Hi, we need a portable duct cleaning machine for small ventilation contractors. They work alone, indoors, in dry dust, and the big rigs don't fit in their vans. It's a motor unit that stands by the opening and turns a nylon brush at the far end of a 10 m flexible shaft. The ducts are rectangular sheet steel, 100 to 500 mm high, with seams standing up to 2 mm. From 200 mm up the brush has to run along the middle of the duct and not lie on the floor. Start with a 250 mm brush; the other sizes, up to 500, will follow on the same fitting.

It runs on 220 V and gives 245 W at 1500 rpm, adjustable down to standstill, in both directions. It takes a normal IEC C13 mains lead and the foot switch we already stock, which has a two-pin GX16 plug. After a power cut it must not start again by itself, and any metal people can touch is earthed. The motor unit stays under 15 kg and within 500 x 350 x 350 mm with everything that sticks out, shaft unplugged. One person lifts it by one hand, so allow 260 N on whatever they hold. It should roll across a floor and stay put while working, and the shaft should come off without tools.

We'll build about 300 a year. We have lathes, mills, a laser, a press brake, welding and a couple of printers here, and regular suppliers for castings, mouldings, stampings, extrusions, coatings, circuit boards and catalogue parts.

**Design reasoning**

## What a snagged brush does

245 W at 1500 rpm is 245 / 157 = 1.56 N m. I allow 1.9 N m before the drive limits its current. On a 250 mm brush that is 1.9 / 0.125 = 15 N at the bristle tips, and whatever carries the brush must stand up to it. For pulling and pushing the shaft by hand I allow 100 N.

## Main choices

| Question | Chosen | Alternative, and why it loses |
|---|---|---|
| Motor | 180 V permanent-magnet DC, 1500 rpm, with chopper | Universal motor: around 15,000 rpm, so a 10:1 gearbox. Induction motor with inverter: weak near standstill without a speed sensor |
| Drive line | Motor in line with spindle, 1:1 | Motor beside it on a belt: shorter, but adds pulleys, tensioning and side load. In line, 95 mm stays free behind the motor |
| Brush support | Weighted trolley with a lift | Skids of fixed height: one set for each duct size |
| Case | Folded steel | Moulded shell: a large tool for 300 a year |

## From motor to a core that moves

Bending changes the core's length against its casing. With a 9 mm core in a 13 mm liner, one full turn can shift it by 2 x 2π = 13 mm. The core therefore ends in an 8 mm square, 60 mm long, that slides 20 mm each way through the spindle. This makes the spindle hollow, with a 12 mm bore, and sets its 20 mm journals and 6004 bearings.

Torque path at 1.9 N m:

- **Spindle key:** 190 N on 1.5 x 8 mm is 16 MPa.
- **Square:** at the outer end of its float, 14 mm of full section stays in the 18 mm socket.
- **Core:** about 1.96 N m when bent, an estimate. That is only 3% over the limit, before the rotor's momentum in a snag, so it isn't shown: the supplier must rate the core bent, in both directions.
- **Brush cross screw, M4:** 1.9 / 0.01 = 190 N at each side of the 10 mm tip.

A turned bell housing centres the motor's spigot on the bearing barrel with 0.02 mm of play at each end, so nobody aligns anything. A rubber-lined saddle carries the motor's weight.

A knurled M64 x 1.5 nut clamps the shaft's plain 54 mm collar at any angle, by hand.

## Keeping the brush in mid-duct

The trolley's slider runs on two 10 mm posts. Bare, the brush axis goes from 50 to 135 mm high, for ducts up to 270 mm. Screw-in post extensions raise the top to 250 mm, the middle of a 500 mm duct. Four axle extensions go on with them and widen the trolley from 150 to 250 mm.

The 15 N snag acts at axis height: if level, 15.2 x 0.25 = 3.8 N m of roll. Trolley, tip and brush weigh about 3.7 kg, and half the track is 117 mm, so they right with 3.7 x 9.81 x 0.117 = 4.2 N m. The 15 mm steel deck gives 2.6 kg of that. In aluminium it would weigh 0.9 kg, and righting would drop to 2.3 N m, so the trolley would fall over.

The brush also works 89 mm ahead of the posts. This twists them with 15.2 x 89 / 62 = 22 N fore and aft, so one post sees up to 27 N. At the deck that is 27 x 217 / 72 = 81 MPa. The M5 joint to the extension bends with 27 x 110 = 3,000 N mm at a 3.8 mm neck; the preload that keeps it shut is still to be worked out.

The lift is set by hand. A thumb screw at 0.5 N m presses with about 500 N and holds about 75 N, against some 20 N of weight and snag. Soft sponge tyres are meant to roll over the seams.

## Pieces and processes at 300 a year

| Pieces | Material | Process, and what it asks |
|---|---|---|
| Tray, end walls, lid | DC01, 1.5 and 2 mm | Laser, bend, powder coat; tabs locate the walls for welding, and lid holes have room for bend errors |
| Saddle, handle strip | DC01 | Laser, saddle bent, zinc |
| Output housing, bell housing, cap nut, brush hub | 6061-T6 | Turned; fits that must run true are cut in one chucking |
| Spindle, core ends | C45 | Turned and milled; socket broached, bearing journals ground |
| Ferrules | S235 | Turned, crimped on the casing's bared braid |
| Spacers | 11SMnPb30 | Turned |
| Thrust washer | Phosphor bronze | Turned, pressed in |
| Deck | S235, 15 mm | Laser, tapped, reamed |
| Posts, extensions | Stainless 303 | Turned from bright bar |
| Slider | 6061-T6 | Milled |
| Trolley wheels | Acetal | Turned |
| Speed board | FR4 | Etched, soldered, varnished |
| Heat sink | 6063-T6 | Sawn from profile |

Bought: motor, jaw coupling, bearings, circlips, braked 40 mm casters, handle, tyres, tufts, switches, inlet and socket.

## Mains, control and wiring

The C14 inlet has a line filter. A slow 4 A fuse and a two-pole no-volt release switch feed the board. A plain rocker would leave the restart after a power cut to unproven firmware; this switch drops out with the mains and stays off until its green button is pressed. A relay charges the 300 V bus through a 33 ohm PTC, which a second relay then bridges. Relays, PTC and controller have no place on the modelled board yet. Knob, direction rocker, manual rocker and foot switch are on an isolated 5 V supply. Manual rocker and foot switch feed the run relay through the motor's thermal switch, and both must be released after a power cut.

No two of the board's five plugs are alike. Motor and lid are bonded to an earth stud in the tray, and the lid's lead lets it lie beside the case. Apart from the earthing braid under the casing's rubber, no wire runs along the shaft, and there are no hoses.

Air passes through 36 side slots and six rear slots, without a fan. They also let dust in, hence the varnish.

## Assembly and service

1. Press nuts, standoffs and the earth stud into the tray, weld in the end walls, plug the threads and mask the earth faces, coat, fit the casters.
2. Build spindle and bearings into the output housing and screw it to the front wall from inside, with a toothed washer under each head.
3. Screw the bell housing to the motor, lower them 67 mm behind their place, slide them forward, and put in four screws from above, two in the bell housing and two in the saddle.
4. Fit the board, panel parts and harness, then the lid with its twelve screws.
5. Enter the square, seat the ferrule, run the nut on. Clamp the tip in the trolley and fit the brush.

The motor must slide back 67 mm to come out, and the no-volt switch's blades leave it 61 mm, so that switch is taken out first. The capacitors stand higher than the motor's underside, so the board must come out too. They can hold 300 V after unplugging, so a 33 kohm resistor lies across them: with their 660 uF it brings them to 60 V in 33,000 x 0.00066 x ln(300 / 60) = 35 s. It gives off 300² / 33,000 = 2.7 W and is made for 5 W. A label on the lid, not in the model yet, is to ask for a minute's wait.

## Check against the brief

The earth path holds up the release until it has been measured from the inlet to the brush.

| Target | Verdict |
|---|---|
| 10 m reach | Length met; pushing it that far is to be tested |
| 245 W, 1500 rpm, both ways | Met by the motor's rating; motor heat without a fan to be tested |
| Speed control, no restart after a power cut | No restart: met, as the no-volt release switch needs its green button pressed again. Speed control: to be tested; the controller's firmware is unproven |
| 220 V, IEC lead, GX16 foot switch | Met: C14 inlet, two-pin GX16 socket |
| Touchable metal earthed | Case, lid and motor bonded; casters, panel socket, output housing, shaft and trolley rely on contact between parts, to be tested. Coat and grease can break that path, so output housing and socket sit on bare faces with toothed washers, the caster nuts and the deck's post holes stay free of coat, and the casing has a steel braid, bared at its ends and crimped into both ferrules |
| Brush in mid-duct, 200 to 500 mm | Height met within 3 mm: axis 50 to 250 mm, less about 2.5 mm as the tyres sink; the duct must be over 150 mm wide, or over 250 mm with the extensions on. A snag can still tip the trolley: see the weak spots |
| 100 mm ducts | To be tested: tip and hub form a stiff 164 mm length, 36 mm thick, and go in without the trolley, whose bare posts reach 144 mm |
| 250 mm brush | Met; larger ducts need the later sizes to reach their walls, on the same 10 mm tip and M4 cross screw |
| 2 mm seams | To be tested; estimated push 4 to 7 N |
| Under 15 kg | Met: the pieces add up to about 12.3 kg |
| 500 x 350 x 350 mm | Met: about 432 x 293 x 297 with casters and pedals at their widest |
| 260 N lift | Lid roof about 126 MPa, an estimate too near the 140 MPa that DC01 is sure of: the stress at strip and screw holes must be worked out, or the strip grow; bought handle to be tested |
| Rolls and stays put | Four braked casters; holding to be tested. A 100 N pull on the shaft needs a friction of 100 / (12.3 x 9.81) = 0.83, more than nylon wheels give, so a webbing strap in the box, still missing from the model, must tie the handle to a fixed point behind the unit. Pulling level, it lifts the front with 100 x 0.144 = 14.4 N m, against 12.3 x 9.81 x 0.164 = 19.8 N m of weight; the point must be no higher than the handle |
| Shaft off without tools | Met: one knurled nut, turned by hand |
| 300 a year | Met: no piece of our own design needs a mould or press tool |

Weak spots still open:

- The set is heavy: unit, shaft fittings, trolley and brush come to about 16.2 kg without the shaft, and are declared so. The deck alone weighs 2.6 kg.
- Roll margin is 4.2 against 3.8 N m at full height, and 2.2 against 2.05 N m without extensions at 135 mm. A snag that also pulls upward takes 15.2 x √(0.25² + 0.117²) = 4.2 N m, which leaves no margin, or 2.3 N m without extensions, which tips it: deck weight or track must grow. With its wheels held fast at full height, the trolley tips under a push of about 13 N or a pull of about 17 N, far below the 100 N I allow by hand. Until wheelbase or weight grows, it is moved gently over seams.
- The 20 mm float covers about one and a half turns at worst. Running with most of the shaft still coiled must be tested; the seven turns drawn could ask for 7 x 12.6 = 88 mm, so the float must grow or the shaft be laid out first.
- The reversing relay's coil voltage is tight when warm; it must be worked out for the hottest coil, and needs a test on the first machine.

design.py (build123d, millimetres) builds the pieces and their assembly, and ends with product, the parts list, where each made piece names the folder of its shop programs. Its other words: bodies: what moves as one, the first standing still; joins: how the copies of a body hold; joints: a tree, each at 0 in the pose drawn; stops: copies that meet at the end of a range; couples: gears, screws, belts and cables; rolls: how it runs on the floor; cables: drawn only; order: each copy with the way it comes from, and how far; show: about six seconds of the product at work; along: threaded on before the wire is fixed; yearly: how many are made in a year; spec: the ratings, loads, sizes and flows of such a product; drives: what moves each axis; tools: tool points with their payload. Part 1 of 3:

FILE: design.py
"""Portable duct cleaning machine: drive unit on casters, 10 m flexible shaft, lifting trolley and brush."""
import math

from build123d import *


# ---- Case. Heights count from the underside of the tray; the coupling is at -x.
CASE_L, CASE_W, CASE_H = 400, 240, 200
RIDE = 57  # floor to the underside of the tray
SHEET, WALL, BEND_R = 1.5, 2, 1.5
ROOF_W, SLOPE, EAVE = 130, 48, 87  # flat top; angle and length of each slope
RECESS = 10  # the end walls stand this far inside the ends
WALL_X = CASE_L / 2 - RECESS
WALL_W = CASE_W - 2 * SHEET - 0.5
TAB_W, TAB_Y, TAB_PLAY = 20, 35, 0.2  # tabs locate the end walls for welding
LEDGE_L, LEDGE_TOP = 250, 64  # sloping ledge of each side wall
LID_SCREW_X, ROOF_SCREW_Y, SLOPE_SCREW = CASE_L / 2 - 5, 43, 58
LEDGE_SCREW_X, LEDGE_SCREW = 83, 76
LID_HOLE, PANEL_PLAY = 5.2, 0.4  # room for the tolerance of the bends and for the powder coat
LID_STUD_X, STUD_FLANGE = 110, 1  # earth stud under the lid
BALANCE_X = -23  # middle of the handle and of the side vents
VENT_L, VENT_W, VENT_Z, VENT_PITCH, VENT_ROWS, VENT_GROUPS = 52, 4, 76, 10, 6, 100
REAR_VENT_L, REAR_VENT_W, REAR_VENT_AT, REAR_VENT_PITCH = 46, 5, (-31, 56), (54, 15)
HANDLE_L, HANDLE_W, HANDLE_H, HANDLE_PITCH = 134, 24, 40, 120
STRIP_L, STRIP_W = 170, 30
CLEAR = {3: 3.4, 4: 4.5, 5: 5.5, 6: 6.6}  # clearance holes
CLINCH = {3: (4.2, 6.3, 1.5), 4: (5.4, 7.9, 2), 5: (6.4, 8.7, 2), 6: (8.7, 11, 4)}  # shank, body and height of the clinch nuts

# ---- Control panel, as (y, height) on the rear wall
PANEL_Z, PANEL_PITCH = 125, 41
SOCKET_AT, ROTATION_AT, MANUAL_AT, POWER_AT, KNOB_AT = [(k * PANEL_PITCH, PANEL_Z) for k in range(-2, 3)]
INLET_AT, INLET_CUT, INLET_PITCH = (68.5, 58), (20, 27.5), 40  # IEC 60320 C14
INLET_DEPTH = 40  # with its line filter
INLET_PINS = {"L": (-2, 7), "N": (-2, -7), "PE": (2, 0)}
ROCKER_CUT, ROCKER_DEPTH, ROCKER_TILT, ROCKER_PIVOT, ROCKER_TABS = (22, 28.5), 20, 12, 1, (11, 10)
RELEASE_CUT, RELEASE_DEPTH, BUTTON_STROKE, BUTTONS = (27.5, 45.5), 28, 2.5, {"start": 11, "stop": -11}  # no-volt release switch
TOOTHED = {4: (4.3, 8, 0.5), 16: (17, 26, 1.2)}  # washers that bite through to bare metal: bore, outside, thickness
SOCKET_D, SOCKET_PIN_Y, SOCKET_PIN_END = 16, 3.5, -16  # GX16
POT_BUSH, POT_SHAFT, POT_PEG, POT_PEG_HOLE, POT_LUGS, KNOB_SCREW_Z = 8, 6, 10.5, 3, (7, -17, -9), 10.5
SCALE_D, SCALE_W, SCALE_SWEEP, SCALE_TICK, ENGRAVED = 33, 0.48, 215, 2, 0.3  # the arc that the speed is read by
KNOB_SWEEP, INDEX_W = 270, 1
FASTON_W, FASTON_T, RECEPTACLE_L, CONTACT_GRIP = 6.3, 0.8, 15, 0.04

# ---- Casters, each about its swivel on the floor, trailing toward +x
CASTER_X, CASTER_Y, CASTER_PLATE, CASTER_HOLES, PLATE_T = 156, 89, 50, 38, 2
SWIVELS = (75, 75, -15, -15)
CASTER_WHEEL_D, CASTER_WHEEL_W, TRAIL, FORK_W, FORK_TOP = 40, 18, 15, 26, 48
RIVET_Z, RIVET_X, PEDAL_X, PEDAL_SWING = 43.5, 25, 40, 20

# ---- Drive line. Stations count forward from the outer face of the front wall.
AXIS_Z = 89
FLANGE_D, FLANGE_T, FLANGE_PCD = 86, 5, 76
BOSS_D, BOSS_END, NOSE_END = 66, 16.5, 29
THREAD_D, THREAD_P, RELIEF_W = 64, 1.5, 2.65
WALL_HOLE, PILOT_D, PILOT_END, BELL_SEAT, HOUSING_END, THROAT_D = 60.4, 59.8, -8, 55.98, -40, 36
NUT_D, NUT_L, NUT_START, NUT_WALL, NUT_HOLE = 75, 20, 17, 5, 28
BEARING = BEARING_ID, BEARING_OD, BEARING_W, _ = 20, 42, 12, 27  # 6004: bore, outside, width, inner ring
SHOULDER, SPACER_L, SPACER_D = -2, 8, 25
BEARINGS = (SHOULDER - BEARING_W, SHOULDER - 2 * BEARING_W - SPACER_L)
BORE_GROOVE, SPINDLE_GROOVE = (44.5, 1.85), (19, 1.3)  # diameter and width to DIN 472 and DIN 471
SPINDLE_D, SPINDLE_NOSE, JOURNAL_D, JOURNAL_END, STUB_D, SPINDLE_END = 25, 6, 20.01, -36, 19.98, -57
SQUARE, SOCKET_AF, SOCKET_DEPTH, SOCKET_MOUTH, SOCKET_DRILL, SPINDLE_BORE = 8, 8.2, 18, 10, 8.5, 12
KEY, KEYWAY_W, KEY_L, KEY_AT = (6, 4, 2.5), 5.98, 14, -48  # DIN 6885-3: width, height, depth in the shaft; keyway P9
COUPLING_D, COUPLING_BORE, HUB_L, JAW_GAP, COUPLING_AT, HUB_SCREW_L = 40, 20, 17, 16, -65, 8
MOTOR_FACE, MOTOR_D, MOTOR_L, MOTOR_SHAFT, MOTOR_SHAFT_L, MOTOR_KEY = -103, 96, 180, 14, 30, (5, 5, 3)
MOTOR_FLANGE, MOTOR_PILOT, MOTOR_PCD = 105, 70, 85  # IEC 71 B14
MOTOR_GLAND = (MOTOR_D / 2 + 6, 14 - MOTOR_L)  # where the leads come out, on top
BELL_D, BELL_BORE, BELL_FLANGE_T, BELL_RECESS, BELL_SCREW_AT, COUNTERSINK = 68, 56, 10, 3, -18, 11.2
BRACKET_T, BRACKET_R, BRACKET_L, BRACKET_W, SADDLE_X, SADDLE_H, PAD_T = 3, 3, 40, 136, 10, 62, 2
BRACKET_PLAY = 0.6  # the saddle settles under the motor before it is screwed down
BRACKET_X = SADDLE_X - BRACKET_L
BRACKET_AXIS = AXIS_Z - SHEET
BRACKET_BOLTS = [(15, y) for y in (-58, 58)]

# ---- Flexible shaft
CASING_D, CORE_D, FLOAT = 22, 9, 20  # the core, greased in a 13 mm liner, and its end float each way
FERRULE_D, CASING_SEAT, CASING_GRIP = 25, 22.2, 22
COLLAR_D, COLLAR_T, SPIGOT_L, FERRULE_END, FERRULE_BORE, CORE_WAY = 54, 3, 6, 78, 21.5, 14
THRUST_SEAT, THRUST_D, THRUST_T, RUNNER_D, RUNNER_T = 21, 21.05, 3, 20, 4  # bronze washer, and the core's collar that runs on it
BARREL_D, BARREL_L, SWAGE_DEPTH = 12, 25, 18
SQUARE_L, SQUARE_BLANK, POINT_AF, POINT_L = 60, 10.5, 5.5, 6
RUNNER_START = SPINDLE_NOSE + FLOAT
THRUST_FACE = RUNNER_START + RUNNER_T + FLOAT
SLEEVE_D, SLEEVE_START, SLEEVE_NECK, DROOP_START, DROOP_R, DROOP, SLEEVE_RUN = 24.5, 33, 40, 88, 200, 5, 280
COIL_X, COIL_R, COIL_TURNS, COIL_PITCH = -710, 205, 7, 22.5  # takes up the rest of the 10 m

# ---- Brush end. Stations count forward from the trolley's posts
TIP_START, TIP_END, TIP_FERRULE_D, TIP_WAY, CLAMP_GROOVE = -42, 49, 28, 18, (26, 6)
TIP_BEARING = TIP_D, TIP_BORE, TIP_BEARING_W, _ = 10, 22, 6, 13.8  # 6900-2RS
TIP_BORE_GROOVE, TIP_GROOVE = (23, 1.1), (9.6, 1.1)  # DIN 472 and DIN 471
TIP_SPACER_D, TIP_SPACER_L, TIP_JOURNAL, TIP_STUB, CORE_TIP_END = 13, 14, 10.01, 9.92, 70
CLIP_SPACER_L = 3  # the turning circlip lies this far ahead of the standing one, so that their lugs pass
TIP_CLIP = TIP_END - 6
SHAFT_CLIP = TIP_CLIP + CLIP_SPACER_L
TIP_SHOULDER = TIP_CLIP - 2 * TIP_BEARING_W - TIP_SPACER_L
TIP_BEARINGS = (TIP_SHOULDER, TIP_CLIP - TIP_BEARING_W)
HUB_START, HUB_NECK_D, HUB_NECK_L, HUB_D, HUB_BODY_L, HUB_BORE_L = TIP_END + 1, 22, 15, 36, 54, 22
CROSS_SCREW, CROSS_SEAT, CROSS_COUNTERBORE = 8, 7, 8
BRUSH_D, TUFT_D, TUFT_ROOT, TUFT_ROWS, TUFTS = 250, 5, 9, (31, 39, 47), 8

# ---- Lifting trolley
TROLLEY_X = -1075
ROLLER_D, ROLLER_W, ROLLER_X, ROLLER_BORE, ROLLER_PIN_L, ROLLER_PLAY, ROLLER_RECESS = 50, 17.3, 105, 8.2, 12, 0.2, 14
RIM_D, RIM_FLANGE_D, TYRE_START, TYRE_W, TYRE_STRETCH = 24, 30, 2.7, 13, 0.4
DECK_L, DECK_W, DECK_T, DECK_R, AXLE_TAP = 240, 115, 15, 6, 13
WINDOW_L, WINDOW_W, WINDOW_X = 140, 40, 35  # lightens the deck under posts and brush, so that both axles carry alike
DECK_Z = (ROLLER_D + DECK_T) / 2
AXLE_D, AXLE_L = 12, 50
POST_D, POST_L, EXTENSION_L, POST_X, POST_Y, POST_TAP = 10, 107.5, 115, 70, 31, 13
POST_PILOT, PILOT_DEPTH, PILOT_PLAY, STUB_L, STUB_RELIEF, TOMMY_HOLE, TOMMY_AT = 6, 3, 0.04, 11, 2, 3, 25
MAST_H = POST_L + EXTENSION_L
POST_SEAT, POST_SPIGOT, POST_SPIGOT_L, POST_FITS = 9, 9.04, 14, (10.1, 10.5)  # one post guides; the other only stops the slider turning
SLIDER_T, SLIDER_W, SLIDER_BOSS, SLIDER_BELOW, LUG_TOP, SLIDER_BORE, LOCK_Z = 20, 88, 21, 17.5, 5, 28.1, -5
LIFT = 150
LIFT_RANGE = (DECK_Z + SLIDER_BELOW - LIFT, DECK_Z + MAST_H - LUG_TOP - LIFT)

# ---- Speed board and wiring
BOARD_L, BOARD_W, BOARD_T, BOARD_AT, STANDOFF_H, BOARD_HOLE = 210, 90, 1.6, (141, 0), 16, 3.2
BOARD_SCREWS = [(x, y) for x in (-100, -11, 100) for y in (-40, 40)]
VH, XH, GMSTB = (7.92, 1.7, 3.9, 7, 14), (2.5, 1.0, 4.5, 4.5, 10), (7.62, 1.4, 7.6, 8.6, 22)  # pin pitch, hole; the plug's length beyond its pins, width, height
HEADERS = {  # no two plugs are alike
    "mains": ((92, 20), VH, 2), "armature": ((-83.75, 13), GMSTB, 2), "speed": ((87, -35), XH, 3), "run": ((-21, -30), XH, 4), "thermal": ((87, -27), XH, 2)}
SINK_AT, SINK_W, SINK_H, SINK_BASE, SINK_DEPTH, FIN_T, FINS, SINK_SCREW_X, RIB_T = (-45, 26), 50, 40, 5, 17, 2, 7, 16, 6
CHIP_X, CHIP_HOLE_Z, CHIP_PITCH, CHIP_LEG_Y, CHIP_DRILL, FOIL_T = 11, 19, 5.45, 2.4, 1.5, 0.3  # TO-247
BRIDGE_AT, BRIDGE_PITCH, BRIDGE_DRILL = (66, 26.6), 5.08, 1.6  # GBU
RESERVOIRS, RESERVOIR_D, RESERVOIR_H, RESERVOIR_PITCH, RESERVOIR_DRILL = [(12, 28), (43, 28)], 30, 35, 10, 2
BLEEDER_AT, BLEEDER_D, BLEEDER_L, BLEEDER_H, BLEEDER_PITCH, BLEEDER_DRILL = (27, -12), 8.5, 25, 8, 35, 1.3
FUSE_AT, EARTH_AT, LUG_T, LUG_L = (72, 82), (40, 82), 0.8, 20

SIN, COS = math.sin(math.radians(SLOPE)), math.cos(math.radians(SLOPE))
ON_BASE = (Align.CENTER, Align.CENTER, Align.MIN)
UNDER = (Align.CENTER, Align.CENTER, Align.MAX)


def on_slope(down, depth=0):
    """(y, height) of a point `down` the lid's slope and `depth` under its outer face."""
    return ROOF_W / 2 + down * COS - depth * SIN, CASE_H - down * SIN - depth * COS


def down_to(y, depth):
    """How far down the slope the layer at `depth` reaches y."""
    return (y - ROOF_W / 2 + depth * SIN) / COS


def slope_plane(x, down, side, depth=0):
    y, z = on_slope(down, depth)
    return Location(Plane((x, side * y, z), x_dir=(1, 0, 0), z_dir=(0, side * SIN, COS)))


def both_sides(half):
    return [(-y, z) for y, z in reversed(half)] + half


def bent_section(corners, thickness, radius=BEND_R):
    """Section of a folded sheet; the corners run anticlockwise along its outside."""
    outside = [Vector(corner) for corner in corners]
    normals = [(b - a).normalized().rotate(Axis.Z, 90) for a, b in zip(outside, outside[1:])]
    inside = [p + (m + n) * (thickness / (1 + m.dot(n))) for p, m, n in zip(outside, normals[:1] + normals, normals + normals[-1:])]
    with BuildSketch() as section:
        Polygon(*outside, *inside[::-1], align=None)
        for folds, r in ((outside[1:-1], radius + thickness), (inside[1:-1], radius)):
            fillet([section.vertices().sort_by_distance(fold)[0] for fold in folds], r)
    return section.sketch


def half_section(*points):
    """Half section of a round piece from (diameter, z) corners."""
    with BuildSketch(Plane.XZ) as section:
        with BuildLine():
            Polyline(*[(d / 2, z) for d, z in points], close=True)
        make_face()
    return section.sketch


def drill_point(d):
    return d / 2 / math.tan(math.radians(59))


def row(pitch, count):
    return [(k - (count - 1) / 2) * pitch for k in range(count)]


def hexagon(across_flats, rotation=0):
    with BuildSketch() as outline:
        RegularPolygon(across_flats / 2, 6, major_radius=False, rotation=rotation)
    return outline.sketch


CASTER_SPOTS = [(x, y) for x in (-CASTER_X, CASTER_X) for y in (-CASTER_Y, CASTER_Y)]
PLATE_HOLES = [(u, v) for u in row(CASTER_HOLES, 2) for v in row(CASTER_HOLES, 2)]
CASTER_BOLTS = [(x + u, y + v) for x, y in CASTER_SPOTS for u, v in PLATE_HOLES]
BRACKET_FEET = [(BRACKET_X + x, y) for x, y in BRACKET_BOLTS]
STANDOFFS = [(BOARD_AT[0] - v, BOARD_AT[1] + u) for u, v in BOARD_SCREWS]
LID_SCREWS = [Pos(x, y, CASE_H) for x in (-LID_SCREW_X, LID_SCREW_X) for y in (-ROOF_SCREW_Y, ROOF_SCREW_Y)] + [
    slope_plane(end * x, down, side) for x, down in ((LID_SCREW_X, SLOPE_SCREW), (LEDGE_SCREW_X, LEDGE_SCREW)) for end in (-1, 1) for side in (-1, 1)]
LEDGE_NUTS = [slope_plane(x, LEDGE_SCREW, side, 2 * SHEET) * Rot(180, 0, 0) for x in (-LEDGE_SCREW_X, LEDGE_SCREW_X) for side in (-1, 1)]
HANDLE_BOLTS = [(BALANCE_X + x, 0) for x in row(HANDLE_PITCH, 2)]


# ================================================================ Case
def make_tray():
    """Floor and side walls; a sloping ledge on each wall carries the lid's middle screws."""
    knee = on_slope(down_to(CASE_W / 2, SHEET), SHEET)
    wall_top = knee[1] - (BEND_R + SHEET) * math.tan(math.radians(90 - SLOPE) / 2)
    with BuildPart() as tray:
        extrude(Plane.YZ * bent_section(both_sides([(CASE_W / 2, 0), knee, on_slope(LEDGE_TOP, SHEET)]), SHEET), CASE_L / 2, both=True)
        with Locations(*[(end * (LEDGE_L + CASE_L) / 2, 0, wall_top) for end in (-1, 1)]):
            Box(CASE_L, 2 * CASE_W, CASE_H, align=ON_BASE, mode=Mode.SUBTRACT)
        with BuildSketch(Plane.XZ):
            with Locations((BALANCE_X, VENT_Z)), GridLocations(VENT_GROUPS, VENT_PITCH, 3, VENT_ROWS):
                SlotOverall(VENT_L, VENT_W)
        extrude(amount=CASE_W, both=True, mode=Mode.SUBTRACT)
        with BuildSketch():  # holes in the floor
            with GridLocations(2 * WALL_X - WALL, 2 * TAB_Y, 2, 2):
                Rectangle(WALL + 2 * TAB_PLAY, TAB_W + 2 * TAB_PLAY)
            for spots, d in ((CASTER_BOLTS, CLINCH[5][0]), (BRACKET_FEET, CLINCH[6][0]), ([*STANDOFFS, FUSE_AT], CLINCH[3][0]), ([EARTH_AT], 4)):
                with Locations(*spots):
                    Circle(d / 2)
        extrude(amount=SHEET, mode=Mode.SUBTRACT)
        with Locations(*LEDGE_NUTS):
            Cylinder(CLINCH[4][0] / 2, 3 * SHEET, mode=Mode.SUBTRACT)
    return tray.part


def end_wall(openings):
    """An end wall, outer face on z = 0, with three tapped flanges turned outward under the lid."""
    inset = SHEET + BEND_R + WALL
    corner = inset * math.tan(math.radians(SLOPE) / 2)
    foot = down_to(WALL_W / 2, inset)
    flange = bent_section([(-BEND_R - WALL - 1, -WALL), (0, -WALL), (0, RECESS)], WALL)
    with BuildPart() as wall:
        with BuildSketch(Plane.XY.offset(-WALL)) as plate:
            Polygon(*both_sides([(WALL_W / 2, SHEET), on_slope(foot, inset), on_slope(corner, inset)]), align=None)
            fillet(plate.vertices().group_by(Axis.Y)[0], BEND_R + 0.5)
            with Locations((-TAB_Y, SHEET), (TAB_Y, SHEET)):
                Rectangle(TAB_W, 2 * (SHEET - TAB_PLAY))
            add(openings, mode=Mode.SUBTRACT)
        extrude(amount=WALL)
        extrude(Plane((0, CASE_H - SHEET, 0), x_dir=(0, 1, 0), z_dir=(1, 0, 0)) * flange, on_slope(corner, inset)[0] - 1, both=True)
        for side in (-1, 1):
            y, z = on_slope((corner + foot - 4) / 2, SHEET)
            extrude(Plane((side * y, z, 0), x_dir=(side * SIN, COS, 0), z_dir=(COS, -side * SIN, 0)) * flange, (foot - corner - 6) / 2, both=True)
        with Locations(*[Location(Plane(at, z_dir=way)) for at, way in wall_taps()]):
            Cylinder(2, 3 * WALL, mode=Mode.SUBTRACT)
    return wall.part


def wall_taps():
    """The M4 holes in an end wall's flanges: mouth and direction. Their three threads strip at about 3 kN; the tips stand out below."""
    y, z = on_slope(SLOPE_SCREW, SHEET)
    out = LID_SCREW_X - WALL_X
    return [((side * ROOF_SCREW_Y, CASE_H - SHEET, out), (0, -1, 0)) for side in (-1, 1)] + [((side * y, z, out), (-side * SIN, -COS, 0)) for side in (-1, 1)]


INLET_SCREWS = [(INLET_AT[0], INLET_AT[1] + z) for z in row(INLET_PITCH, 2)]


def make_front_wall():
    with BuildSketch() as openings:
        with Locations((0, AXIS_Z)):
            Circle(WALL_HOLE / 2)
            with PolarLocations(FLANGE_PCD / 2, 4):
                Circle(CLEAR[4] / 2)
    return end_wall(openings.sketch)


def make_rear_wall():
    with BuildSketch() as openings:
        with Locations(ROTATION_AT, MANUAL_AT):
            Rectangle(*ROCKER_CUT)
        with Locations(POWER_AT):
            Rectangle(*RELEASE_CUT)
        with Locations(SOCKET_AT):
            Circle((SOCKET_D + PANEL_PLAY) / 2)
        with Locations(KNOB_AT):
            Circle((POT_BUSH + PANEL_PLAY) / 2)
            with Locations((POT_PEG, 0)):  # keeps the potentiometer from turning
                Circle(POT_PEG_HOLE / 2)
        with Locations(INLET_AT):
            RectangleRounded(*INLET_CUT, 2)
        with Locations(*INLET_SCREWS):  # tapped M3
            Circle(1.5)
        with Locations(REAR_VENT_AT), GridLocations(*REAR_VENT_PITCH, 2, 3):
            SlotOverall(REAR_VENT_L, REAR_VENT_W)
    with BuildPart() as wall:
        add(end_wall(openings.sketch))
        with BuildSketch():
            for line in speed_scale():
                SlotArc(line, SCALE_W)
        extrude(amount=-ENGRAVED, mode=Mode.SUBTRACT)
    return wall.part


def speed_scale(offset=0):
    """Centre lines of the arc over the knob and of the arrowhead at each of its ends."""
    at = lambda angle, r, aside=0: Vector(KNOB_AT) + Vector(aside, r).rotate(Axis.Z, angle)
    end, r = SCALE_SWEEP / 2, SCALE_D / 2
    return [Edge.make_three_point_arc(*[at(angle, r + offset) for angle in (-end, 0, end)]),
            *[Edge.make_line(at(side * end, r + offset), at(side * end, r + offset + way * SCALE_TICK / 2, side * SCALE_TICK)) for side in (-1, 1) for way in (-1, 1)]]


def make_lid():
    with BuildPart() as lid:
        extrude(Plane.YZ * bent_section(both_sides([on_slope(0), on_slope(EAVE)])[::-1], SHEET), CASE_L / 2, both=True)
        fillet(lid.edges().filter_by(lambda e: e.length < 2 * SHEET and abs(e.center().Y) > CASE_W / 2), 2)
        with Locations(*LID_SCREWS):
            Cylinder(LID_HOLE / 2, 4 * SHEET, mode=Mode.SUBTRACT)
        with Locations(*[(x, y, CASE_H) for x, y in HANDLE_BOLTS]):
            Cylinder(CLEAR[6] / 2, 4 * SHEET, mode=Mode.SUBTRACT)
    return lid.part


def make_handle_strip():
    """Spreads the handle's pull under the lid."""
    with BuildPart() as strip:
        with BuildSketch():
            RectangleRounded(STRIP_L, STRIP_W, 5)
            with GridLocations(HANDLE_PITCH, 0, 2, 1):
                Circle(CLEAR[6] / 2, mode=Mode.SUBTRACT)
        extrude(amount=WALL)
    return strip.part


def make_handle():
    """Moulded bridge handle with a crowned grip and a thin-rimmed, stepped pocket in each sloping end."""
    end, leg, grip = HANDLE_L / 2, 14.5, 7
    with BuildPart() as handle:
        with BuildSketch(Plane.XZ) as side:
            Polygon((-end, 0), (end, 0), (end, 16), (end - 11, HANDLE_H), (11 - end, HANDLE_H), (-end, 16), align=None)
            Rectangle(HANDLE_L - 2 * leg, HANDLE_H - grip, align=(Align.CENTER, Align.MIN), mode=Mode.SUBTRACT)
            fillet(side.vertices().filter_by_position(Axis.Y, 10, HANDLE_H - 1), 3)
        extrude(amount=HANDLE_W / 2, both=True)
        with BuildSketch(Plane.YZ) as across:
            with BuildLine():
                Polyline((-10.5, HANDLE_H - 1.3), (0.2 - HANDLE_W / 2, -1), (HANDLE_W / 2 - 0.2, -1), (10.5, HANDLE_H - 1.3))
                ThreePointArc((10.5, HANDLE_H - 1.3), (0, HANDLE_H - 0.1), (-10.5, HANDLE_H - 1.3))
            make_face()
            fillet(across.vertices().group_by(Axis.Y)[-1], 1.5)
        extrude(amount=HANDLE_L, both=True, mode=Mode.INTERSECT)
        fillet(handle.edges().filter_by(lambda e: abs(e.center().X) > end - 8 and abs(e.center().Y) > HANDLE_W / 2 - 2 and e.center().Z > 1), 1)
        with BuildSketch(Plane.XY.offset(14)):
            with GridLocations(HANDLE_PITCH + 1.6, 0, 2, 1):
                RectangleRounded(10.6, 19.5, 1.5)
        extrude(amount=HANDLE_H, mode=Mode.SUBTRACT)
        with BuildSketch(Plane.XY.offset(11)):
            with GridLocations(HANDLE_PITCH + 1.4, 0, 2, 1):
                RectangleRounded(9.6, 17.5, 1.5)
        extrude(amount=HANDLE_H, mode=Mode.SUBTRACT)
        with GridLocations(HANDLE_PITCH, 0, 2, 1):
            Cylinder(3, 11, align=ON_BASE, mode=Mode.SUBTRACT)
    return handle.part


# ================================================================ Casters
def make_caster_plate():
    """Top plate with its ball race and king pin."""
    under = RIDE - PLATE_T
    with BuildPart() as plate:
        with BuildSketch(Plane.XY.offset(under)):
            RectangleRounded(CASTER_PLATE, CASTER_PLATE, 5)
            with GridLocations(CASTER_HOLES, CASTER_HOLES, 2, 2):
                Circle(CLEAR[5] / 2, mode=Mode.SUBTRACT)
        extrude(amount=PLATE_T)
        revolve(half_section((0, under), (37, under), (35, 52.5), (30, 52.5), (30, 51.1), (8, 51.1), (8, 45.9), (20, 45.9), (18, 43.5), (0, 43.5)))
    return plate.part


def make_caster_fork():
    """Pressed fork: a round crown that runs out into two legs and two ears for the brake."""
    axle = (TRAIL, CASTER_WHEEL_D / 2)
    with BuildPart() as fork:
        revolve(half_section((0, 51), (33, 51), (36, FORK_TOP), (38, FORK_TOP - 1), (38, 43), (0, 43)))
        loft([Pos(0, 0, 43) * Face(Wire.make_circle(19)), Pos(9, 0, 18) * Face(Wire.make_circle(13.5))])
        with BuildSketch(Plane.XZ) as leg:
            Polygon((5, FORK_TOP), (5, 24), (TRAIL - 5, 15), (TRAIL + 7, 20), (TRAIL + 7, 39), (PEDAL_X, 39), (PEDAL_X, FORK_TOP), align=None)
            fillet(leg.vertices().sort_by_distance((TRAIL + 7, 39, 0))[0], 5)
            with Locations(axle):
                Circle(7.2)
            with Locations((PEDAL_X, RIVET_Z)):
                Circle(FORK_TOP - RIVET_Z)
        extrude(amount=FORK_W / 2, both=True)
        with BuildSketch(Plane.XZ):
            Polygon((-22, 44), (-22, 10), (TRAIL - 1, 10), align=None)
        extrude(amount=FORK_W, both=True, mode=Mode.SUBTRACT)
        with BuildSketch(Plane.XZ):
            Polygon((-22, 41), (-22, 5), (50, 5), (50, 49), (RIVET_X + 4, 49), (RIVET_X + 4, 46), (-10, 46), (-10, 41), align=None)
        extrude(amount=FORK_W / 2 - 2, both=True, mode=Mode.SUBTRACT)
        with Locations(*[Pos(TRAIL, side * FORK_W / 2, axle[1]) * Rot(-90 * side, 0, 0) for side in (-1, 1)]):
            Cylinder(6.3, 5, align=ON_BASE, mode=Mode.SUBTRACT)
        with Locations((0, 0, 46)):
            Cylinder(10.5, 6, align=UNDER, mode=Mode.SUBTRACT)
            Cylinder(4.1, 6, align=ON_BASE, mode=Mode.SUBTRACT)
        with BuildSketch(Plane.XZ):
            with Locations(axle):
                Circle(3)
            with Locations((RIVET_X, RIVET_Z), (PEDAL_X, RIVET_Z)):
                Circle(2)
        extrude(amount=FORK_W, both=True, mode=Mode.SUBTRACT)
    return fork.part


def make_caster_wheel():
    """Crowned tread and ribbed faces."""
    half, hub = CASTER_WHEEL_W / 2, FORK_W / 2 - 2.2
    with BuildPart() as wheel:
        Cylinder(CASTER_WHEEL_D / 2, CASTER_WHEEL_W)
        fillet(wheel.edges().filter_by(GeomType.CIRCLE), 4)
        for side in (-1, 1):
            for d in (17, 25):
                revolve(half_section((d, side * half), (d + 1, side * (half - 1.5)), (d + 4, side * (half - 1.5)), (d + 5, side * half)), mode=Mode.SUBTRACT)
        Cylinder(6, 2 * hub)
        Hole(3.05)
    return wheel.part


def make_caster_axle():
    """M6 bolt with its collared lock nut, on the side of the rivets' domes."""
    half = FORK_W / 2
    with BuildPart() as axle:
        extrude(Plane.XY.offset(half) * hexagon(10), 4)
        extrude(Plane.XY.offset(-half) * hexagon(10, 30), -4)
        chamfer(axle.faces().sort_by(Axis.Z)[-1].edges(), 0.6)
        revolve(half_section((0, half), (6, half), (6, -half - 4), (9.4, -half - 4), (9.4, -half - 5.2), (8.2, -half - 6), (6.8, -half - 6), (6.8, -half - 5.4),
                             (6, -half - 5.4), (6, -half - 6.4), (4.8, -half - 7), (0, -half - 7)))
    return axle.part


def make_caster_rivet():
    """Semi-tubular: a domed head at one end, rolled over at the other."""
    half = FORK_W / 2
    with BuildPart() as rivet:
        revolve(half_section((0, -half - 1.8), (7.5, -half - 1.8), (7.5, -half), (4, -half), (4, half), (7.5, half), (7.5, half + 1.8), (0, half + 1.8)))
        fillet([rivet.edges().filter_by(GeomType.CIRCLE).sort_by(Axis.Z)[k] for k in (0, -1)], 1.5)
        revolve(half_section((0, half + 1.8), (3.6, half + 1.8), (2.4, half + 1), (2.4, half - 1), (0, half - 1.5)), mode=Mode.SUBTRACT)
    return rivet.part


def make_caster_pedal():
    """Brake pedal about its rivet, trodden down: its shoe lies on the tread."""
    half = FORK_W / 2 - 2.2
    tread = Vector(TRAIL - PEDAL_X, CASTER_WHEEL_D / 2 - RIVET_Z) + Vector(CASTER_WHEEL_D / 2, 0).rotate(Axis.Z, 25)
    with BuildPart() as pedal:
        with BuildSketch(Plane.XZ) as cheek:
            Polygon((-3, 12), (-3.8, 10.7), (-4, -2), (0, -4.5), (6.5, -4.5), (6.5, 3), align=None)
            fillet(cheek.vertices().sort_by_distance((6.5, 3))[0], 8)
        extrude(amount=half, both=True)
        with BuildSketch(Plane.XZ) as hollow:
            Polygon((-6, 13.1), (-6, -2.6), (5.2, -2.6), (5.2, 2.45), align=None)
            fillet(hollow.vertices().sort_by_distance((5.2, 2.45))[0], 6.7)
        extrude(amount=half - 1.5, both=True, mode=Mode.SUBTRACT)
        with BuildSketch(Plane((1, 0, 8.2), x_dir=(0, 1, 0), z_dir=(0.7, 0, 0.7))):  # slot across the back
            SlotOverall(15, 1.6)
        extrude(amount=2, both=True, mode=Mode.SUBTRACT)
        with BuildSketch(Plane((5.2, 0, -3.6), x_dir=(0, 1, 0), z_dir=(0.6, 0, 0.8))):  # flared toe
            RectangleRounded(FORK_W + 2, 10, 3, align=(Align.CENTER, Align.MAX))
        extrude(amount=1.5)
        with BuildSketch(Plane.XZ):
            Polygon((-2, -3), (-4.5, -10), (tread.X, tread.Y), (-3.5, -19), (-2.6, -18.3), (tread.X + 1.4, tread.Y), (-3.3, -10.4), (-0.7, -3.4), align=None)
        extrude(amount=7, both=True)
        Cylinder(2.05, FORK_W, rotation=(90, 0, 0), mode=Mode.SUBTRACT)
    return pedal.part


# ================================================================ Drive line
HOUSING_BORE = [(BEARING_OD + 1.6, HOUSING_END), (BEARING_OD, HOUSING_END + 0.8), (BEARING_OD, SHOULDER), (THROAT_D, SHOULDER), (THROAT_D, NOSE_END - 0.8), (THROAT_D + 1.6, NOSE_END)]
THREAD_RELIEF_D = THREAD_D - 2.4
BELL_SCREWS = [Pos(0, 0, BELL_SCREW_AT) * Rot(0, 0, angle) * Pos(BELL_D / 2, 0) * Rot(0, 90, 0) for angle in (-30, 30)]


def make_output_housing():
    """Flange and threaded boss outside the front wall; inside it the bearing barrel, which centres the motor's bell housing."""
    with BuildPart() as housing:
        revolve(half_section(
            *HOUSING_BORE, (THREAD_D - 2, NOSE_END), (THREAD_D, NOSE_END - 1), (THREAD_D, BOSS_END), (BOSS_D, BOSS_END), (BOSS_D, FLANGE_T),
            (FLANGE_D - 2, FLANGE_T), (FLANGE_D, FLANGE_T - 1), (FLANGE_D, 0), (PILOT_D, 0), (PILOT_D, PILOT_END + 0.4), (PILOT_D - 0.8, PILOT_END),
            (BELL_SEAT, PILOT_END), (BELL_SEAT, HOUSING_END + 1), (BELL_SEAT - 2, HOUSING_END)))
        fillet(housing.edges().filter_by(GeomType.CIRCLE).filter_by(lambda e: abs(e.radius - BOSS_D / 2) < 0.01).sort_by(Axis.Z)[0], 2)
        revolve(groove(THREAD_RELIEF_D, BOSS_D, BOSS_END, RELIEF_W), mode=Mode.SUBTRACT)
        revolve(groove(THROAT_D, BORE_GROOVE[0], BEARINGS[1], -BORE_GROOVE[1]), mode=Mode.SUBTRACT)
        with PolarLocations(FLANGE_PCD / 2, 4):
            Cylinder(2, FLANGE_T, align=ON_BASE, mode=Mode.SUBTRACT)
        with Locations(*BELL_SCREWS):
            Cylinder(2.5, BELL_D / 4, align=UNDER, mode=Mode.SUBTRACT)
    return housing.part


def make_bell_housing():
    """Lines the motor up with the spindle and guards the coupling: its bore takes the bearing barrel, its recess the B14 spigot."""
    back = MOTOR_FACE + BELL_FLANGE_T
    with BuildPart() as bell:
        revolve(half_section(
            (BELL_BORE + 2, PILOT_END), (BELL_BORE, PILOT_END - 1), (BELL_BORE, MOTOR_FACE + BELL_RECESS), (MOTOR_PILOT, MOTOR_FACE + BELL_RECESS),
            (MOTOR_PILOT, MOTOR_FACE + 0.5), (MOTOR_PILOT + 1, MOTOR_FACE), (MOTOR_FLANGE - 1, MOTOR_FACE), (MOTOR_FLANGE, MOTOR_FACE + 0.5), (MOTOR_FLANGE, back),
            (BELL_D, back), (BELL_D, PILOT_END - 0.5), (BELL_D - 1, PILOT_END)))
        fillet(bell.edges().filter_by(GeomType.CIRCLE).filter_by(lambda e: abs(e.radius - BELL_D / 2) < 0.01).sort_by(Axis.Z)[0], 2)
        with Locations((0, 0, back)), PolarLocations(MOTOR_PCD / 2, 4, 45):
            Hole(CLEAR[6] / 2, BELL_FLANGE_T)
        with Locations(*BELL_SCREWS):
            CounterSinkHole(CLEAR[5] / 2, COUNTERSINK / 2, BELL_D / 4, 90)
    return bell.part


def groove(inner_d, outer_d, z, width):
    return half_section((inner_d, z), (outer_d, z), (outer_d, z + width), (inner_d, z + width))


NUT_DEPTH, NUT_RELIEF_D = NUT_L - NUT_WALL, THREAD_D + 0.6


def make_cap_nut():
    """Knurled outside; slides back over the sleeve while the shaft is entered, then clamps the ferrule's collar at any angle."""
    with BuildPart() as nut:
        revolve(half_section(
            (THREAD_D + 1, 0), (THREAD_D, 0.5), (THREAD_D, NUT_DEPTH), (NUT_HOLE + 1, NUT_DEPTH), (NUT_HOLE, NUT_DEPTH + 0.5), (NUT_HOLE, NUT_L - 0.5), (NUT_HOLE + 1, NUT_L),
            (NUT_D - 2, NUT_L), (NUT_D, NUT_L - 1), (NUT_D, 0.5), (NUT_D - 1, 0)))
        revolve(groove(THREAD_D - 1, NUT_RELIEF_D, NUT_DEPTH, -RELIEF_W), mode=Mode.SUBTRACT)
    return nut.part


def make_spindle():
    """Hollow, so that the long square slides right through its socket; one journal for both bearings, keyed stub for the coupling."""
    bottom = SPINDLE_NOSE - SOCKET_DEPTH
    with BuildPart() as spindle:
        revolve(half_section(
            (SPINDLE_BORE + 1, SPINDLE_END), (STUB_D - 1, SPINDLE_END), (STUB_D, SPINDLE_END + 0.5), (STUB_D, JOURNAL_END), (JOURNAL_D, JOURNAL_END + 0.5),
            (JOURNAL_D, SHOULDER), (SPINDLE_D, SHOULDER), (SPINDLE_D, SPINDLE_NOSE - 0.5), (SPINDLE_D - 1, SPINDLE_NOSE),
            (SOCKET_MOUTH, SPINDLE_NOSE), (SOCKET_DRILL, SPINDLE_NOSE - (SOCKET_MOUTH - SOCKET_DRILL) / 2), (SOCKET_DRILL, bottom), (SPINDLE_BORE, bottom), (SPINDLE_BORE, SPINDLE_END + 0.5)))
        revolve(groove(SPINDLE_GROOVE[0], SPINDLE_D, BEARINGS[1], -SPINDLE_GROOVE[1]), mode=Mode.SUBTRACT)
        with Locations((0, 0, SPINDLE_NOSE)):
            Box(SOCKET_AF, SOCKET_AF, SOCKET_DEPTH, align=UNDER, mode=Mode.SUBTRACT)
        with BuildSketch(Plane.YZ.offset(COUPLING_BORE / 2 - KEY[2])):
            with Locations((0, KEY_AT)):
                SlotOverall(KEY_L, KEYWAY_W, rotation=90)
        extrude(amount=KEY[1], mode=Mode.SUBTRACT)
    return spindle.part


def ring(bore, outside, width):
    with BuildPart() as piece:
        revolve(groove(bore, outside, 0, width))
    return piece.part


SPACER_BORE = BEARING_ID + 0.2


def make_bearing_spacer():
    return ring(SPACER_BORE, SPACER_D, SPACER_L)


def make_inner_ring(bore, outside, width, rim):
    return ring(bore, rim, width)


def make_outer_ring(bore, outside, width, rim):
    """With its balls and both seals."""
    with BuildPart() as outer:
        revolve(groove(outside + bore - rim, outside, 0, width))
        revolve(groove(rim + 0.1, outside + bore - rim, 0.3, width - 0.6))
    return outer.part


def make_circlip(bore, outside, thickness, lug_circle):
    with BuildPart() as clip:
        with BuildSketch():
            Circle(outside / 2)
            Circle(bore / 2, mode=Mode.SUBTRACT)
            with PolarLocations(lug_circle / 2, 2, -15, 60):
                Circle(min(abs(lug_circle - outside), abs(lug_circle - bore)) / 2 + 1.4)
                Circle(0.7, mode=Mode.SUBTRACT)
            Rectangle(outside, 1.5, align=(Align.MIN, Align.CENTER), mode=Mode.SUBTRACT)
        extrude(amount=thickness)
    return clip.part


def make_key():
    with BuildPart() as key:
        with BuildSketch(Plane.YZ):
            SlotOverall(KEY_L, KEY[0], rotation=90)
        extrude(amount=KEY[1])
    return key.part


def key_top(bore, key):
    return bore / 2 - key[2] + key[1]


def make_coupling_hub(bore, key):
    """One half of the jaw coupling about the coupling's middle: keyway, set screw hole and three jaws."""
    with BuildPart() as hub:
        revolve(groove(bore, COUPLING_D, JAW_GAP / 2, HUB_L))
        for angle in (10, 130, 250):
            revolve(Rot(0, 0, angle) * groove(24, COUPLING_D, JAW_GAP / 2, 1 - JAW_GAP), revolution_arc=40)
        with Locations((0, 0, (JAW_GAP + HUB_L) / 2)):
            Box(key_top(bore, key) + 0.2, key[0], HUB_L, align=(Align.MIN, Align.CENTER, Align.CENTER), mode=Mode.SUBTRACT)
            Cylinder(2, COUPLING_D, rotation=(0, 90, 0), align=ON_BASE, mode=Mode.SUBTRACT)
    return hub.part


def make_coupling_spider():
    with BuildPart() as spider:
        revolve(groove(14, 23.5, -JAW_GAP / 2, JAW_GAP))
        for k in range(6):
            revolve(Rot(0, 0, 60 * k - 10) * groove(18, COUPLING_D - 1, 1 - JAW_GAP / 2, JAW_GAP - 2), revolution_arc=20)
    return spider.part


def make_motor_stator():
    """Face flange, magnet tube and end bell with two brush caps and a cable gland; the face is z = 0."""
    with BuildPart() as stator:
        revolve(half_section(
            (15.2, 2.5), (MOTOR_PILOT - 1, 2.5), (MOTOR_PILOT - 0.02, 2), (MOTOR_PILOT - 0.02, 0), (MOTOR_FLANGE, 0), (MOTOR_FLANGE, -12), (MOTOR_D, -18),
            (MOTOR_D, 6 - MOTOR_L), (MOTOR_D - 12, -MOTOR_L), (0, -MOTOR_L), (0, 3 - MOTOR_L), (15.2, 3 - MOTOR_L), (15.2, 15 - MOTOR_L),
            (86, 15 - MOTOR_L), (86, -120), (65, -120), (65, -32), (86, -32), (86, -20), (15.2, -20)))
        with Locations((0, 0, 27 - MOTOR_L)), PolarLocations(18.2, 2, 90):
            Cylinder(8, 36, rotation=(0, 90, 0), align=ON_BASE)
        with Locations((MOTOR_GLAND[0], 0, MOTOR_GLAND[1])):
            Cylinder(7, 9, rotation=(0, 90, 0), align=UNDER)
        with PolarLocations(MOTOR_PCD / 2, 4, 45):
            Cylinder(3, 11, align=UNDER, mode=Mode.SUBTRACT)
    return stator.part


def make_motor_rotor():
    """Keyed shaft, armature and commutator."""
    stub = MOTOR_SHAFT - 0.02
    with BuildPart() as rotor:
        revolve(half_section(
            (0, MOTOR_SHAFT_L), (stub - 1, MOTOR_SHAFT_L), (stub, MOTOR_SHAFT_L - 0.5), (stub, 2.5), (15, 2.5), (15, -20.1), (44, -20.1), (56, -34), (64, -34),
            (64, -118), (56, -118), (44, -138), (36, -138), (36, 15.1 - MOTOR_L), (15, 15.1 - MOTOR_L), (15, 4 - MOTOR_L), (0, 4 - MOTOR_L)))
        with BuildSketch(Plane.YZ.offset(MOTOR_SHAFT / 2 - MOTOR_KEY[2])):
            with Locations((0, MOTOR_SHAFT_L - 12)):
                SlotOverall(20, MOTOR_KEY[0], rotation=90)
        extrude(amount=MOTOR_KEY[1])
    return rotor.part


def make_motor_bracket():
    """A saddle that takes the motor's weight off the front wall."""
    with BuildPart() as bracket:
        extrude(Plane.XZ * bent_section([(0, 0), (BRACKET_L, 0), (BRACKET_L, SADDLE_H)], BRACKET_T, BRACKET_R), BRACKET_W / 2, both=True)
        with BuildSketch(Plane.YZ):
            Polygon(*both_sides([(BRACKET_W / 2, 0), (BRACKET_W / 2, 20), (MOTOR_FLANGE / 2, SADDLE_H)]), align=None)
            with Locations((0, BRACKET_AXIS)):
                Circle(MOTOR_D / 2 + PAD_T, mode=Mode.SUBTRACT)
        extrude(amount=BRACKET_L, mode=Mode.INTERSECT)
        with BuildSketch():
            with Locations(*BRACKET_BOLTS):
                Circle(3 + BRACKET_PLAY)
        extrude(amount=BRACKET_T, mode=Mode.SUBTRACT)
    return bracket.part


def make_saddle_trim():
    """Rubber edge trim between saddle and motor."""
    with BuildPart() as trim:
        revolve(Rot(0, 0, 130) * groove(MOTOR_D, MOTOR_D + 2 * PAD_T + 8, -1.5, BRACKET_T + 3), revolution_arc=100)
        revolve(groove(MOTOR_D + 2 * PAD_T, 2 * MOTOR_D, 0, BRACKET_T), mode=Mode.SUBTRACT)
    return trim.part


# ================================================================ Flexible shaft
SPIGOT_D, SPIGOT_START = THROAT_D - 0.06, NOSE_END - SPIGOT_L


def make_drive_ferrule():
    """Crimped on the casing; its spigot centres in the housing, and its plain collar lies under the cap nut."""
    seat, stop = FERRULE_END - CASING_GRIP, THRUST_FACE + THRUST_T
    with BuildPart() as ferrule:
        revolve(half_section(
            (FERRULE_BORE + 2, SPIGOT_START), (SPIGOT_D - 1.6, SPIGOT_START), (SPIGOT_D, SPIGOT_START + 0.8), (SPIGOT_D, NOSE_END), (COLLAR_D, NOSE_END),
            (COLLAR_D, NOSE_END + COLLAR_T), (FERRULE_D, NOSE_END + COLLAR_T), (FERRULE_D, FERRULE_END - 0.4), (FERRULE_D - 0.8, FERRULE_END),
            (CASING_SEAT, FERRULE_END), (CASING_SEAT, seat), (CORE_WAY, seat), (CORE_WAY, stop), (THRUST_SEAT, stop), (THRUST_SEAT, THRUST_FACE),
            (FERRULE_BORE, THRUST_FACE - 1), (FERRULE_BORE, SPIGOT_START + 1)))
    return ferrule.part


def make_thrust_washer():
    """Ends the core's float; it runs in the casing's grease, and its countersink leads the barrel in."""
    with BuildPart() as washer:
        revolve(half_section((CORE_WAY + 1, 0), (THRUST_D, 0), (THRUST_D, THRUST_T - 0.3), (THRUST_D - 0.6, THRUST_T), (CORE_WAY, THRUST_T), (CORE_WAY, 0.5)))
    return washer.part


def swage_socket(mouth, way):
    """The drilled hole that takes the core."""
    bottom = mouth + way * SWAGE_DEPTH
    return half_section((0, mouth), (CORE_D + 1, mouth), (CORE_D, mouth + way * 0.5), (CORE_D, bottom), (0, bottom + way * drill_point(CORE_D)))


def square_outline():
    """The square from the side, with its point."""
    with BuildSketch() as outline:
        Polygon(*both_sides([(POINT_AF / 2, -SQUARE_L), (SQUARE / 2, POINT_L - SQUARE_L), (SQUARE / 2, 0)]), align=None)
    return outline.sketch


def make_core_drive_end():
    """Swaged on the core. Its square slides in the spindle; the point enters at any angle, and its flats turn the core into line."""
    top = RUNNER_T + BARREL_L
    with BuildPart() as end:
        Cylinder(SQUARE_BLANK / 2, SQUARE_L, align=UNDER)
        for side in (Plane.XZ, Plane.YZ):
            extrude(side * square_outline(), SQUARE_BLANK, both=True, mode=Mode.INTERSECT)
        revolve(half_section((0, 0), (RUNNER_D, 0), (RUNNER_D, RUNNER_T), (BARREL_D, RUNNER_T), (BARREL_D, top - 2), (BARREL_D - 1, top), (0, top)))
        revolve(swage_socket(top, -1), mode=Mode.SUBTRACT)
    return end.part


def droop(angle, run=0):
    """Point and heading of the shaft where it sags from the nut, in the drive line's frame (x is up)."""
    heading = Vector(0, 0, 1).rotate(Axis.Y, -angle)
    return Vector(-DROOP_R, 0, DROOP_START) + Vector(DROOP_R, 0, 0).rotate(Axis.Y, -angle) + heading * run, heading


def make_bend_sleeve():
    """Shrunk over the ferrule and the first length of casing."""
    bore = CASING_D + 0.4
    with BuildPart() as sleeve:
        revolve(half_section(
            (FERRULE_D + 0.04, SLEEVE_START), (FERRULE_D + 1, SLEEVE_START), (FERRULE_D + 1, SLEEVE_NECK), (FERRULE_D + 2, SLEEVE_NECK + 8), (FERRULE_D + 2, FERRULE_END),
            (SLEEVE_D, DROOP_START), (bore, DROOP_START), (FERRULE_D + 0.04, FERRULE_END)))
        with BuildLine():
            ThreePointArc(droop(0)[0], droop(DROOP / 2)[0], droop(DROOP)[0])
            Line(droop(DROOP)[0], droop(DROOP, SLEEVE_RUN)[0])
        with BuildSketch(Plane.XY.offset(DROOP_START)):
            Circle(SLEEVE_D / 2)
            Circle(bore / 2, mode=Mode.SUBTRACT)
        sweep()
    return sleeve.part

def make_tip_ferrule():
    """Crimped on the casing's far end; carries the brush's two sealed bearings, and has a groove for the trolley's thumb screw."""
    seat = TIP_START + CASING_GRIP
    with BuildPart() as ferrule:
        revolve(half_section(
            (CASING_SEAT, TIP_START), (FERRULE_D - 0.8, TIP_START), (FERRULE_D, TIP_START + 0.4), (FERRULE_D, seat), (TIP_FERRULE_D, seat + 4),
            (TIP_FERRULE_D, TIP_END - 1), (TIP_FERRULE_D - 2, TIP_END), (TIP_BORE + 1, TIP_END), (TIP_BORE, TIP_END - 0.5), (TIP_BORE, TIP_SHOULDER),
            (TIP_WAY, TIP_SHOULDER), (TIP_WAY, seat), (CASING_SEAT, seat)))
        revolve(groove(CLAMP_GROOVE[0], COLLAR_D, -CLAMP_GROOVE[1] / 2, CLAMP_GROOVE[1]), mode=Mode.SUBTRACT)
        revolve(groove(TIP_WAY, TIP_BORE_GROOVE[0], TIP_CLIP, TIP_BORE_GROOVE[1]), mode=Mode.SUBTRACT)
    return ferrule.part


TIP_SPACER_BORE = TIP_D + 0.2


def make_tip_spacer():
    return ring(TIP_SPACER_BORE, TIP_SPACER_D, TIP_SPACER_L)


def make_clip_spacer():
    """Turns inside the ferrule's circlip, between the front bearing and the tip's own circlip."""
    return ring(TIP_SPACER_BORE, TIP_SPACER_D, CLIP_SPACER_L)


CORE_TIP_START, TIP_JOURNAL_END = TIP_SHOULDER - BARREL_L, TIP_END - 0.5


def make_core_tip():
    """Swaged on the core's far end; runs in the two bearings and carries the brush on a cross screw."""
    with BuildPart() as tip:
        revolve(half_section(
            (0, CORE_TIP_START), (BARREL_D - 0.6, CORE_TIP_START), (BARREL_D, CORE_TIP_START + 0.3), (BARREL_D, TIP_SHOULDER), (TIP_JOURNAL, TIP_SHOULDER),
            (TIP_JOURNAL, TIP_JOURNAL_END), (TIP_STUB, TIP_END), (TIP_STUB, CORE_TIP_END - 1), (TIP_STUB - 2, CORE_TIP_END), (0, CORE_TIP_END)))
        revolve(swage_socket(CORE_TIP_START, 1), mode=Mode.SUBTRACT)
        revolve(groove(TIP_GROOVE[0], BARREL_D, SHAFT_CLIP, TIP_GROOVE[1]), mode=Mode.SUBTRACT)
        with Locations((0, 0, HUB_START + CROSS_SCREW)):
            Cylinder(2, BARREL_D, rotation=(0, 90, 0), mode=Mode.SUBTRACT)
    return tip.part


# ================================================================ Brush and trolley
TUFT_SEATS = [Pos(0, 0, z) * Rot(0, 0, 360 / TUFTS * (k + n / len(TUFT_ROWS))) * Pos(TUFT_ROOT, 0, 0) * Rot(0, 90, 0) for n, z in enumerate(TUFT_ROWS) for k in range(TUFTS)]
HUB_CONE = HUB_NECK_L + (HUB_D - HUB_NECK_D) / 2


def make_brush_hub():
    """Round-nosed, so that it finds its way round bends; three staggered rows of tuft holes."""
    with BuildPart() as hub:
        revolve(half_section(
            (TIP_D + 1, 0), (HUB_NECK_D - 1, 0), (HUB_NECK_D, 0.5), (HUB_NECK_D, HUB_NECK_L), (HUB_D, HUB_CONE), (HUB_D, HUB_BODY_L), (0, HUB_BODY_L),
            (0, HUB_BORE_L + drill_point(TIP_D)), (TIP_D, HUB_BORE_L), (TIP_D, 0.5)))
        with Locations((0, 0, HUB_BODY_L)):
            Sphere(HUB_D / 2, arc_size1=0, align=ON_BASE)
        with Locations(*TUFT_SEATS):
            Cylinder(TUFT_D / 2, HUB_D, align=ON_BASE, mode=Mode.SUBTRACT)
        with Locations(Pos(0, 0, CROSS_SCREW) * Rot(0, 90, 0)):
            Cylinder(CLEAR[4] / 2, HUB_D, mode=Mode.SUBTRACT)
            with Locations((0, 0, CROSS_SEAT)):
                Cylinder(CROSS_COUNTERBORE / 2, HUB_D, align=ON_BASE, mode=Mode.SUBTRACT)
    return hub.part


def make_tuft():
    """A bundle of nylon bristles, fused at the root and fanning out."""
    root = HUB_D / 2 - TUFT_ROOT + 2
    with BuildPart() as tuft:
        Cylinder(TUFT_D / 2 - 0.05, root, align=ON_BASE)
        with Locations((0, 0, root - 1)), Locations(Pos(), *[Rot(0, 0, 60 * k) * Pos(1.55, 0) * Rot(0, 5, 0) for k in range(6)]):
            Cylinder(0.65, BRUSH_D / 2 - TUFT_ROOT - root + 1, align=ON_BASE)
    return tuft.part


AXLE_DRILL, POST_DRILL = (5, AXLE_TAP + 3), (4.2, POST_TAP + 3)
AXLE_SEATS = [Pos(x, side * DECK_W / 2, -DECK_T / 2) * Rot(-90 * side, 0, 0) for x in (-ROLLER_X, ROLLER_X) for side in (-1, 1)]


def tapped_hole(size, thread, d, depth):
    """A blind hole below z = 0."""
    with BuildPart() as hole:
        revolve(half_section((0, 0), (size, 0), (size, -thread), (d, -thread), (d, -depth), (0, -depth - drill_point(d))))
    return hole.part


def make_trolley_deck():
    """Thick plate, slung low on a long wheelbase: its weight holds the trolley upright against the shaft's push and the brush's torque."""
    with BuildPart() as deck:
        with BuildSketch():
            RectangleRounded(DECK_L, DECK_W, DECK_R)
            with Locations((WINDOW_X, 0)):
                RectangleRounded(WINDOW_L, WINDOW_W, DECK_R, mode=Mode.SUBTRACT)
            with Locations((POST_X, -POST_Y), (POST_X, POST_Y)):
                Circle(POST_SEAT / 2, mode=Mode.SUBTRACT)
        extrude(amount=-DECK_T)
        with Locations(*AXLE_SEATS):
            add(tapped_hole(6, AXLE_TAP, *AXLE_DRILL), mode=Mode.SUBTRACT)
    return deck.part


ROLLER_HUB = ROLLER_PIN_L - 2 * ROLLER_PLAY


def make_trolley_wheel():
    """A flanged rim for the tyre; the pin's head lies in a recess."""
    with BuildPart() as wheel:
        revolve(half_section(
            (ROLLER_BORE, 0), (AXLE_D, 0), (AXLE_D + 2, 1), (RIM_FLANGE_D - 1, 1), (RIM_FLANGE_D, 1.5), (RIM_FLANGE_D, ROLLER_W - 0.5), (RIM_FLANGE_D - 1, ROLLER_W),
            (ROLLER_RECESS, ROLLER_W), (ROLLER_RECESS, ROLLER_HUB), (ROLLER_BORE, ROLLER_HUB)))
        revolve(groove(RIM_D, ROLLER_D, TYRE_START, TYRE_W), mode=Mode.SUBTRACT)
    return wheel.part


def make_trolley_tyre():
    """Sponge rubber, stretched onto the rim. It sinks about 2.5 mm under the trolley, and so swallows a duct's seams."""
    with BuildPart() as tyre:
        revolve(groove(RIM_D - TYRE_STRETCH, ROLLER_D, 0, TYRE_W))
        fillet(tyre.edges().filter_by(GeomType.CIRCLE).filter_by(lambda e: e.radius > RIM_D), 1.5)
    return tyre.part


def relief_d(size):
    return size - 1.5 * PITCH[size]


def make_axle_extension():
    """Screws in between deck and wheel pin, to widen the track; a pin through the cross hole tightens it."""
    with BuildPart() as axle:
        revolve(half_section(
            (0, -STUB_L), (4.6, -STUB_L), (6, 0.7 - STUB_L), (6, 0), (AXLE_D, 0), (AXLE_D, AXLE_L - 0.5), (AXLE_D - 1, AXLE_L), (0, AXLE_L)))
        revolve(groove(relief_d(6), AXLE_D, 0, -STUB_RELIEF), mode=Mode.SUBTRACT)
        with Locations((0, 0, AXLE_L)):
            add(tapped_hole(6, AXLE_TAP, *AXLE_DRILL), mode=Mode.SUBTRACT)
        with Locations((0, 0, AXLE_L - TOMMY_AT)):
            Cylinder(TOMMY_HOLE / 2, 2 * AXLE_D, rotation=(0, 90, 0), mode=Mode.SUBTRACT)
    return axle.part


def make_trolley_post():
    """Its spigot is pressed into a reamed hole in the deck; the top is tapped M5, for the cap or the extension, below a bore for the pilot."""
    with BuildPart() as post:
        revolve(half_section(
            (0, -POST_SPIGOT_L), (POST_SPIGOT - 0.8, -POST_SPIGOT_L), (POST_SPIGOT, 1 - POST_SPIGOT_L), (POST_SPIGOT, 0), (POST_D, 0),
            (POST_D, POST_L - 0.5), (POST_D - 1, POST_L), (POST_PILOT + 0.6, POST_L), (POST_PILOT, POST_L - 0.3), (POST_PILOT, POST_L - PILOT_DEPTH), (0, POST_L - PILOT_DEPTH)))
        with Locations((0, 0, POST_L)):
            add(tapped_hole(5, POST_TAP, *POST_DRILL), mode=Mode.SUBTRACT)
    return post.part


PILOT_L = PILOT_DEPTH - 0.5


def make_post_extension():
    """Its pilot keeps it flush with the post, so that the slider runs across the joint; the top takes the cap."""
    pilot = POST_PILOT - PILOT_PLAY
    with BuildPart() as extension:
        revolve(half_section(
            (0, -STUB_L), (3.8, -STUB_L), (5, 0.6 - STUB_L), (5, -PILOT_L), (pilot, -PILOT_L), (pilot, 0), (POST_D - 1, 0), (POST_D, 0.5),
            (POST_D, EXTENSION_L - 0.5), (POST_D - 1, EXTENSION_L), (0, EXTENSION_L)))
        revolve(groove(relief_d(5), POST_D, -PILOT_L, -STUB_RELIEF), mode=Mode.SUBTRACT)
        with Locations((0, 0, EXTENSION_L)):
            add(tapped_hole(5, POST_TAP, *POST_DRILL), mode=Mode.SUBTRACT)
        with Locations((0, 0, EXTENSION_L - TOMMY_AT)):
            Cylinder(TOMMY_HOLE / 2, 2 * POST_D, rotation=(0, 90, 0), mode=Mode.SUBTRACT)
    return extension.part
